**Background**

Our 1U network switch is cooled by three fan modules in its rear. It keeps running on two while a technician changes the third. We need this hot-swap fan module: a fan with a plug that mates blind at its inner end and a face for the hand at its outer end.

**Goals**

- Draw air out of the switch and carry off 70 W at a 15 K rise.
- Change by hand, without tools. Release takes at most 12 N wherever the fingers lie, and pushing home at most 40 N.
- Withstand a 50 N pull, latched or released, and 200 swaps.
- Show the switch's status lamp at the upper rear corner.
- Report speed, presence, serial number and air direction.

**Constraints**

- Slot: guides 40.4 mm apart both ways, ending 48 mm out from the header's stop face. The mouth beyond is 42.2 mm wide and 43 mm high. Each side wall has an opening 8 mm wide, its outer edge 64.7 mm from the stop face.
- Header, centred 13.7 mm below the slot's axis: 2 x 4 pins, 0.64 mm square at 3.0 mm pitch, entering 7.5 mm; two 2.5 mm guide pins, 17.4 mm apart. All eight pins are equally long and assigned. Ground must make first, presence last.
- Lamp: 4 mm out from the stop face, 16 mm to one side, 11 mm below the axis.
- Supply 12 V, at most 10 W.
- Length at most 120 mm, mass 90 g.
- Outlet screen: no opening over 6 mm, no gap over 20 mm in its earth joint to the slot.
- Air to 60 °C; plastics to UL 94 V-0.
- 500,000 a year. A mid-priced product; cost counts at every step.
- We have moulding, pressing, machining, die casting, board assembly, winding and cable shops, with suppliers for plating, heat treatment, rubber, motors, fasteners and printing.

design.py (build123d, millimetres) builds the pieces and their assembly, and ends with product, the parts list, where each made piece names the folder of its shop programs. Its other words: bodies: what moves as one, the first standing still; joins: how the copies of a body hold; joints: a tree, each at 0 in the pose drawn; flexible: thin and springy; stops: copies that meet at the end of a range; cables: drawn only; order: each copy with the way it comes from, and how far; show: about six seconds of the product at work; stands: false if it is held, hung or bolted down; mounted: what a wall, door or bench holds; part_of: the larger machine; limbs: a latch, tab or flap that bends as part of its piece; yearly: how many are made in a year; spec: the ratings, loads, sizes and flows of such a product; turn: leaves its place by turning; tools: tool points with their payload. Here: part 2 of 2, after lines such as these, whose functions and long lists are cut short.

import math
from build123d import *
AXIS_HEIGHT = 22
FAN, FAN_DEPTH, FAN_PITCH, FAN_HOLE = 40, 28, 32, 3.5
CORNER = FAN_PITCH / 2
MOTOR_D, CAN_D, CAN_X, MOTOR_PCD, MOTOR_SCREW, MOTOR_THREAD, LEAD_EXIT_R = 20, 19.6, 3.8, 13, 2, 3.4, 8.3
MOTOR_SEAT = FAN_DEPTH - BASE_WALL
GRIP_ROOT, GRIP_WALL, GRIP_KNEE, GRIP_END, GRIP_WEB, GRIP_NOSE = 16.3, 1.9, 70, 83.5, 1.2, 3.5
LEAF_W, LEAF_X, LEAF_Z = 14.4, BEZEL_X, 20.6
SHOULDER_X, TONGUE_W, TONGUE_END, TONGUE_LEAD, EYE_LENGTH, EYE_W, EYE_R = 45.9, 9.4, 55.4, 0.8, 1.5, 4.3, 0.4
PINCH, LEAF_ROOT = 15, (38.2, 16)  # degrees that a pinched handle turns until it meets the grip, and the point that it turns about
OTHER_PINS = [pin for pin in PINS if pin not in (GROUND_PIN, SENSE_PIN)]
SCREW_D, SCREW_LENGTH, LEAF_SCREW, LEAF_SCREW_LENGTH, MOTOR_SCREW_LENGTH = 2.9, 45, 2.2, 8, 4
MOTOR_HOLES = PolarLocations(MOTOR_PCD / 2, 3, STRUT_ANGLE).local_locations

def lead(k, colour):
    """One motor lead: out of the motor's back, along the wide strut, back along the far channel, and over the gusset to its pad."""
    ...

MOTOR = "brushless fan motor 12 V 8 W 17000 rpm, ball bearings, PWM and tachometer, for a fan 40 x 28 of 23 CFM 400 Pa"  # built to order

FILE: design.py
CONTACTS = ["Ground contact-1", *[f"Contact-{k + 1}" for k in range(len(OTHER_PINS))], "Sense contact-1"]
product = {
    "name": "Hot-swap fan module",
    "yearly": 500000,
    "part_of": "1U network switch",
    "stands": False,
    "mounted": ["Fan frame-1"],  # it is not bolted: the slot's guides carry the frame and the catches keep it in

    "pieces": {
        "Fan frame": {"folder": "fan_frame", "material": "PBT-GF30 V0", "finish": "#202124 plastic"},
        "Impeller": {"folder": "impeller", "material": "PBT-GF30 V0", "finish": "#202124 plastic"},
        "Fan motor stator": {"bought": MOTOR, "material": "steel and copper", "finish": "copper", "grams": 17, "threads": [
            {"male": False, "d": MOTOR_SCREW, "pitch": 0.4, "from": [MOTOR_SEAT, p.position.X, p.position.Y], "to": [MOTOR_SEAT - MOTOR_THREAD, p.position.X, p.position.Y]}
            for p in MOTOR_HOLES]},
        "Fan motor rotor": {"bought": MOTOR, "material": "steel", "finish": "zinc steel", "grams": 11},
        "Motor screw": {"bought": f"ISO7045 M{MOTOR_SCREW}x{MOTOR_SCREW_LENGTH}"},
        "Collar": {"folder": "collar", "material": "PC-ABS V0", "finish": "#33373f plastic"},
        "Vent": {"folder": "vent", "material": "steel DC01", "finish": "nickel"},
        "EMI shield": {"folder": "emi_shield", "material": "stainless spring steel 301", "finish": "stainless steel", "flexible": True},
        "Bezel": {"folder": "bezel", "material": "PC-ABS V0", "finish": "#33373f plastic"},
        "Latch leaf": {"folder": "latch_leaf", "material": "stainless steel 420", "finish": "stainless steel", "flexible": True},  # formed soft, then hardened to 46 HRC
        "Leaf screw": {"bought": f"TAPPING {LEAF_SCREW}x{LEAF_SCREW_LENGTH}"},
        "Handle": {"folder": "handle", "material": "PC-ABS V0", "finish": "#484b4c plastic"},
        "Light pipe": {"folder": "light_pipe", "material": "PC V0", "finish": "clear"},  # a clear grade listed V-0 at 1.1, the thickness of its lugs
        "Connector housing": {"folder": "connector_housing", "material": "PBT-GF30 V0", "finish": "#28292c plastic"},
        "Identity board": {"folder": "identity_board", "material": "FR4", "finish": "green"},
        "Ground contact": {"folder": "ground_contact", "material": "phosphor bronze", "finish": "gold"},
        "Contact": {"folder": "contact", "material": "phosphor bronze", "finish": "gold"},
        "Sense contact": {"folder": "sense_contact", "material": "phosphor bronze", "finish": "gold"},
        "Long screw": {"bought": f"TAPPING {SCREW_D}x{SCREW_LENGTH}"},
        "Body label": {"folder": "body_label", "material": "polyimide", "finish": "white plastic"},
        "Handle label": {"folder": "handle_label", "material": "polyimide", "finish": "white plastic"},
    },
    "bodies": {"module": ["Fan frame-1"], "rotor": ["Fan motor rotor-1", "Impeller-1"]},
    "joins": [["Impeller-1", "Fan motor rotor-1", "glue"], ["Handle-1", "Latch leaf-1", "snap"], ["Handle-2", "Latch leaf-2", "snap"],
              ["Light pipe-1", "Connector housing-1", "snap"],
              *[[contact, "Connector housing-1", "press"] for contact in CONTACTS],
              *[[contact, "Identity board-1", "solder"] for contact in CONTACTS],
              *[[f"Motor screw-{k + 1}", "Fan motor stator-1", "glue"] for k in range(len(MOTOR_HOLES))],  # thread lock
              ["Body label-1", "Fan frame-1", "glue"], ["Body label-1", "Collar-1", "glue"], ["Handle label-1", "Handle-1", "glue"]],
    "joints": [{"name": "fan", "type": "hinge", "on": "module", "moves": "rotor", "at": [CAN_X, 0, AXIS_HEIGHT], "axis": [-1, 0, 0]}],
    "limbs": [{"name": name, "of": f"Latch leaf-{k}", "box": [[LEAF_X - 0.1, -LEAF_W, LEAF_ROOT[1]], [TONGUE_END + 1, LEAF_W, FAN]],
               "at": [LEAF_ROOT[0], 0, AXIS_HEIGHT + way * LEAF_ROOT[1]], "axis": [0, way, 0], "range": [0, PINCH], "with": carried}
              for k, way, name, carried in ((1, 1, "near latch", ["Handle-1", "Handle label-1"]), (2, -1, "far latch", ["Handle-2"]))],
    "stops": [{"joint": "near latch", "at": PINCH, "between": ["Handle-1", "Bezel-1"]}, {"joint": "far latch", "at": PINCH, "between": ["Handle-2", "Bezel-1"]}],
    "cables": [lead(k, colour) for k, colour in enumerate(("red", "blue", "black", "yellow"))],  # they come on the motor, and are soldered to the board
    "order": [
        {"put": ["Fan frame-1"]},
        {"group": "motor", "steps": [{"put": ["Fan motor stator-1", "Fan motor rotor-1"]}, {"put": ["Impeller-1"], "from": [-1, 0, 0], "travel": 25}]},  # cured, then balanced
        {"put": ["@motor"], "from": [-1, 0, 0], "travel": 30},  # its leads go ahead, through the window in the base
        {"put": ["Motor screw-1", "Motor screw-2", "Motor screw-3"], "from": [1, 0, 0], "travel": 10},
        {"put": ["Collar-1"], "from": [1, 0, 0], "travel": 10},
        {"group": "front", "steps": [
            {"put": ["Bezel-1"]},
            {"put": ["Latch leaf-1", "Latch leaf-2"], "from": [-1, 0, 0], "travel": 25},
            {"put": ["EMI shield-1"], "from": [-1, 0, 0], "travel": 15},
            {"put": ["Vent-1"], "from": [-1, 0, 0], "travel": 10},
            {"put": ["Leaf screw-1", "Leaf screw-2"], "from": [-1, 0, 0], "travel": 12},
            {"put": ["Handle-1", "Handle-2"], "from": [1, 0, 0], "travel": 16}]},
        {"put": ["@front"], "from": [1, 0, 0], "travel": 10},
        {"group": "plug", "steps": [
            {"put": ["Connector housing-1"]},
            {"put": CONTACTS, "from": [1, 0, 0], "travel": 22},
            {"put": ["Identity board-1"], "from": [1, 0, 0], "travel": 5}]},
        {"put": ["@plug"], "from": [-1, 0, 0], "travel": 5},  # the leads are soldered first, and laid into their channel afterwards
        {"put": ["Long screw-1", "Long screw-2", "Long screw-3"], "from": [-1, 0, 0], "travel": 65},
        {"put": ["Light pipe-1"], "turn": {"at": [0, CORNER, AXIS_HEIGHT + CORNER], "axis": [1, 0, 0], "angle": -20}, "from": [-1, 0, 0], "travel": 55},
        {"put": ["Body label-1", "Handle label-1"], "from": [0, 0, 1], "travel": 10},
    ],
    "show": [{"move": {"fan": 1440}, "seconds": 3, "steady": True},
             {"move": {"near latch": PINCH, "far latch": PINCH}, "seconds": 1},
             {"move": {"near latch": 0, "far latch": 0}, "seconds": 0.7},
             {"move": {"fan": 2160}, "seconds": 1.5, "steady": True}],
    "spec": {"size": [107, 45, 44], "grams": 80, "volts": 12, "watts": 8,
             "mates": [["Fan frame-1", "fan 40"]],
             "swap": {"pull": [1, 0, 0], "grip": "Handle-1", "release": "near latch", "tools": False},  # both handles are pinched and pulled together
             "air": {"in": [-1, 0, 0], "watts": 80, "rise": 15},
             "loads": [{"on": "Handle-1", "newtons": 25, "way": [1, 0, 0]}, {"on": "Handle-2", "newtons": 25, "way": [1, 0, 0]},
                       {"on": "Bezel-1", "newtons": 40, "way": [-1, 0, 0], "at": [GRIP_END, 0, AXIS_HEIGHT]}]},
}
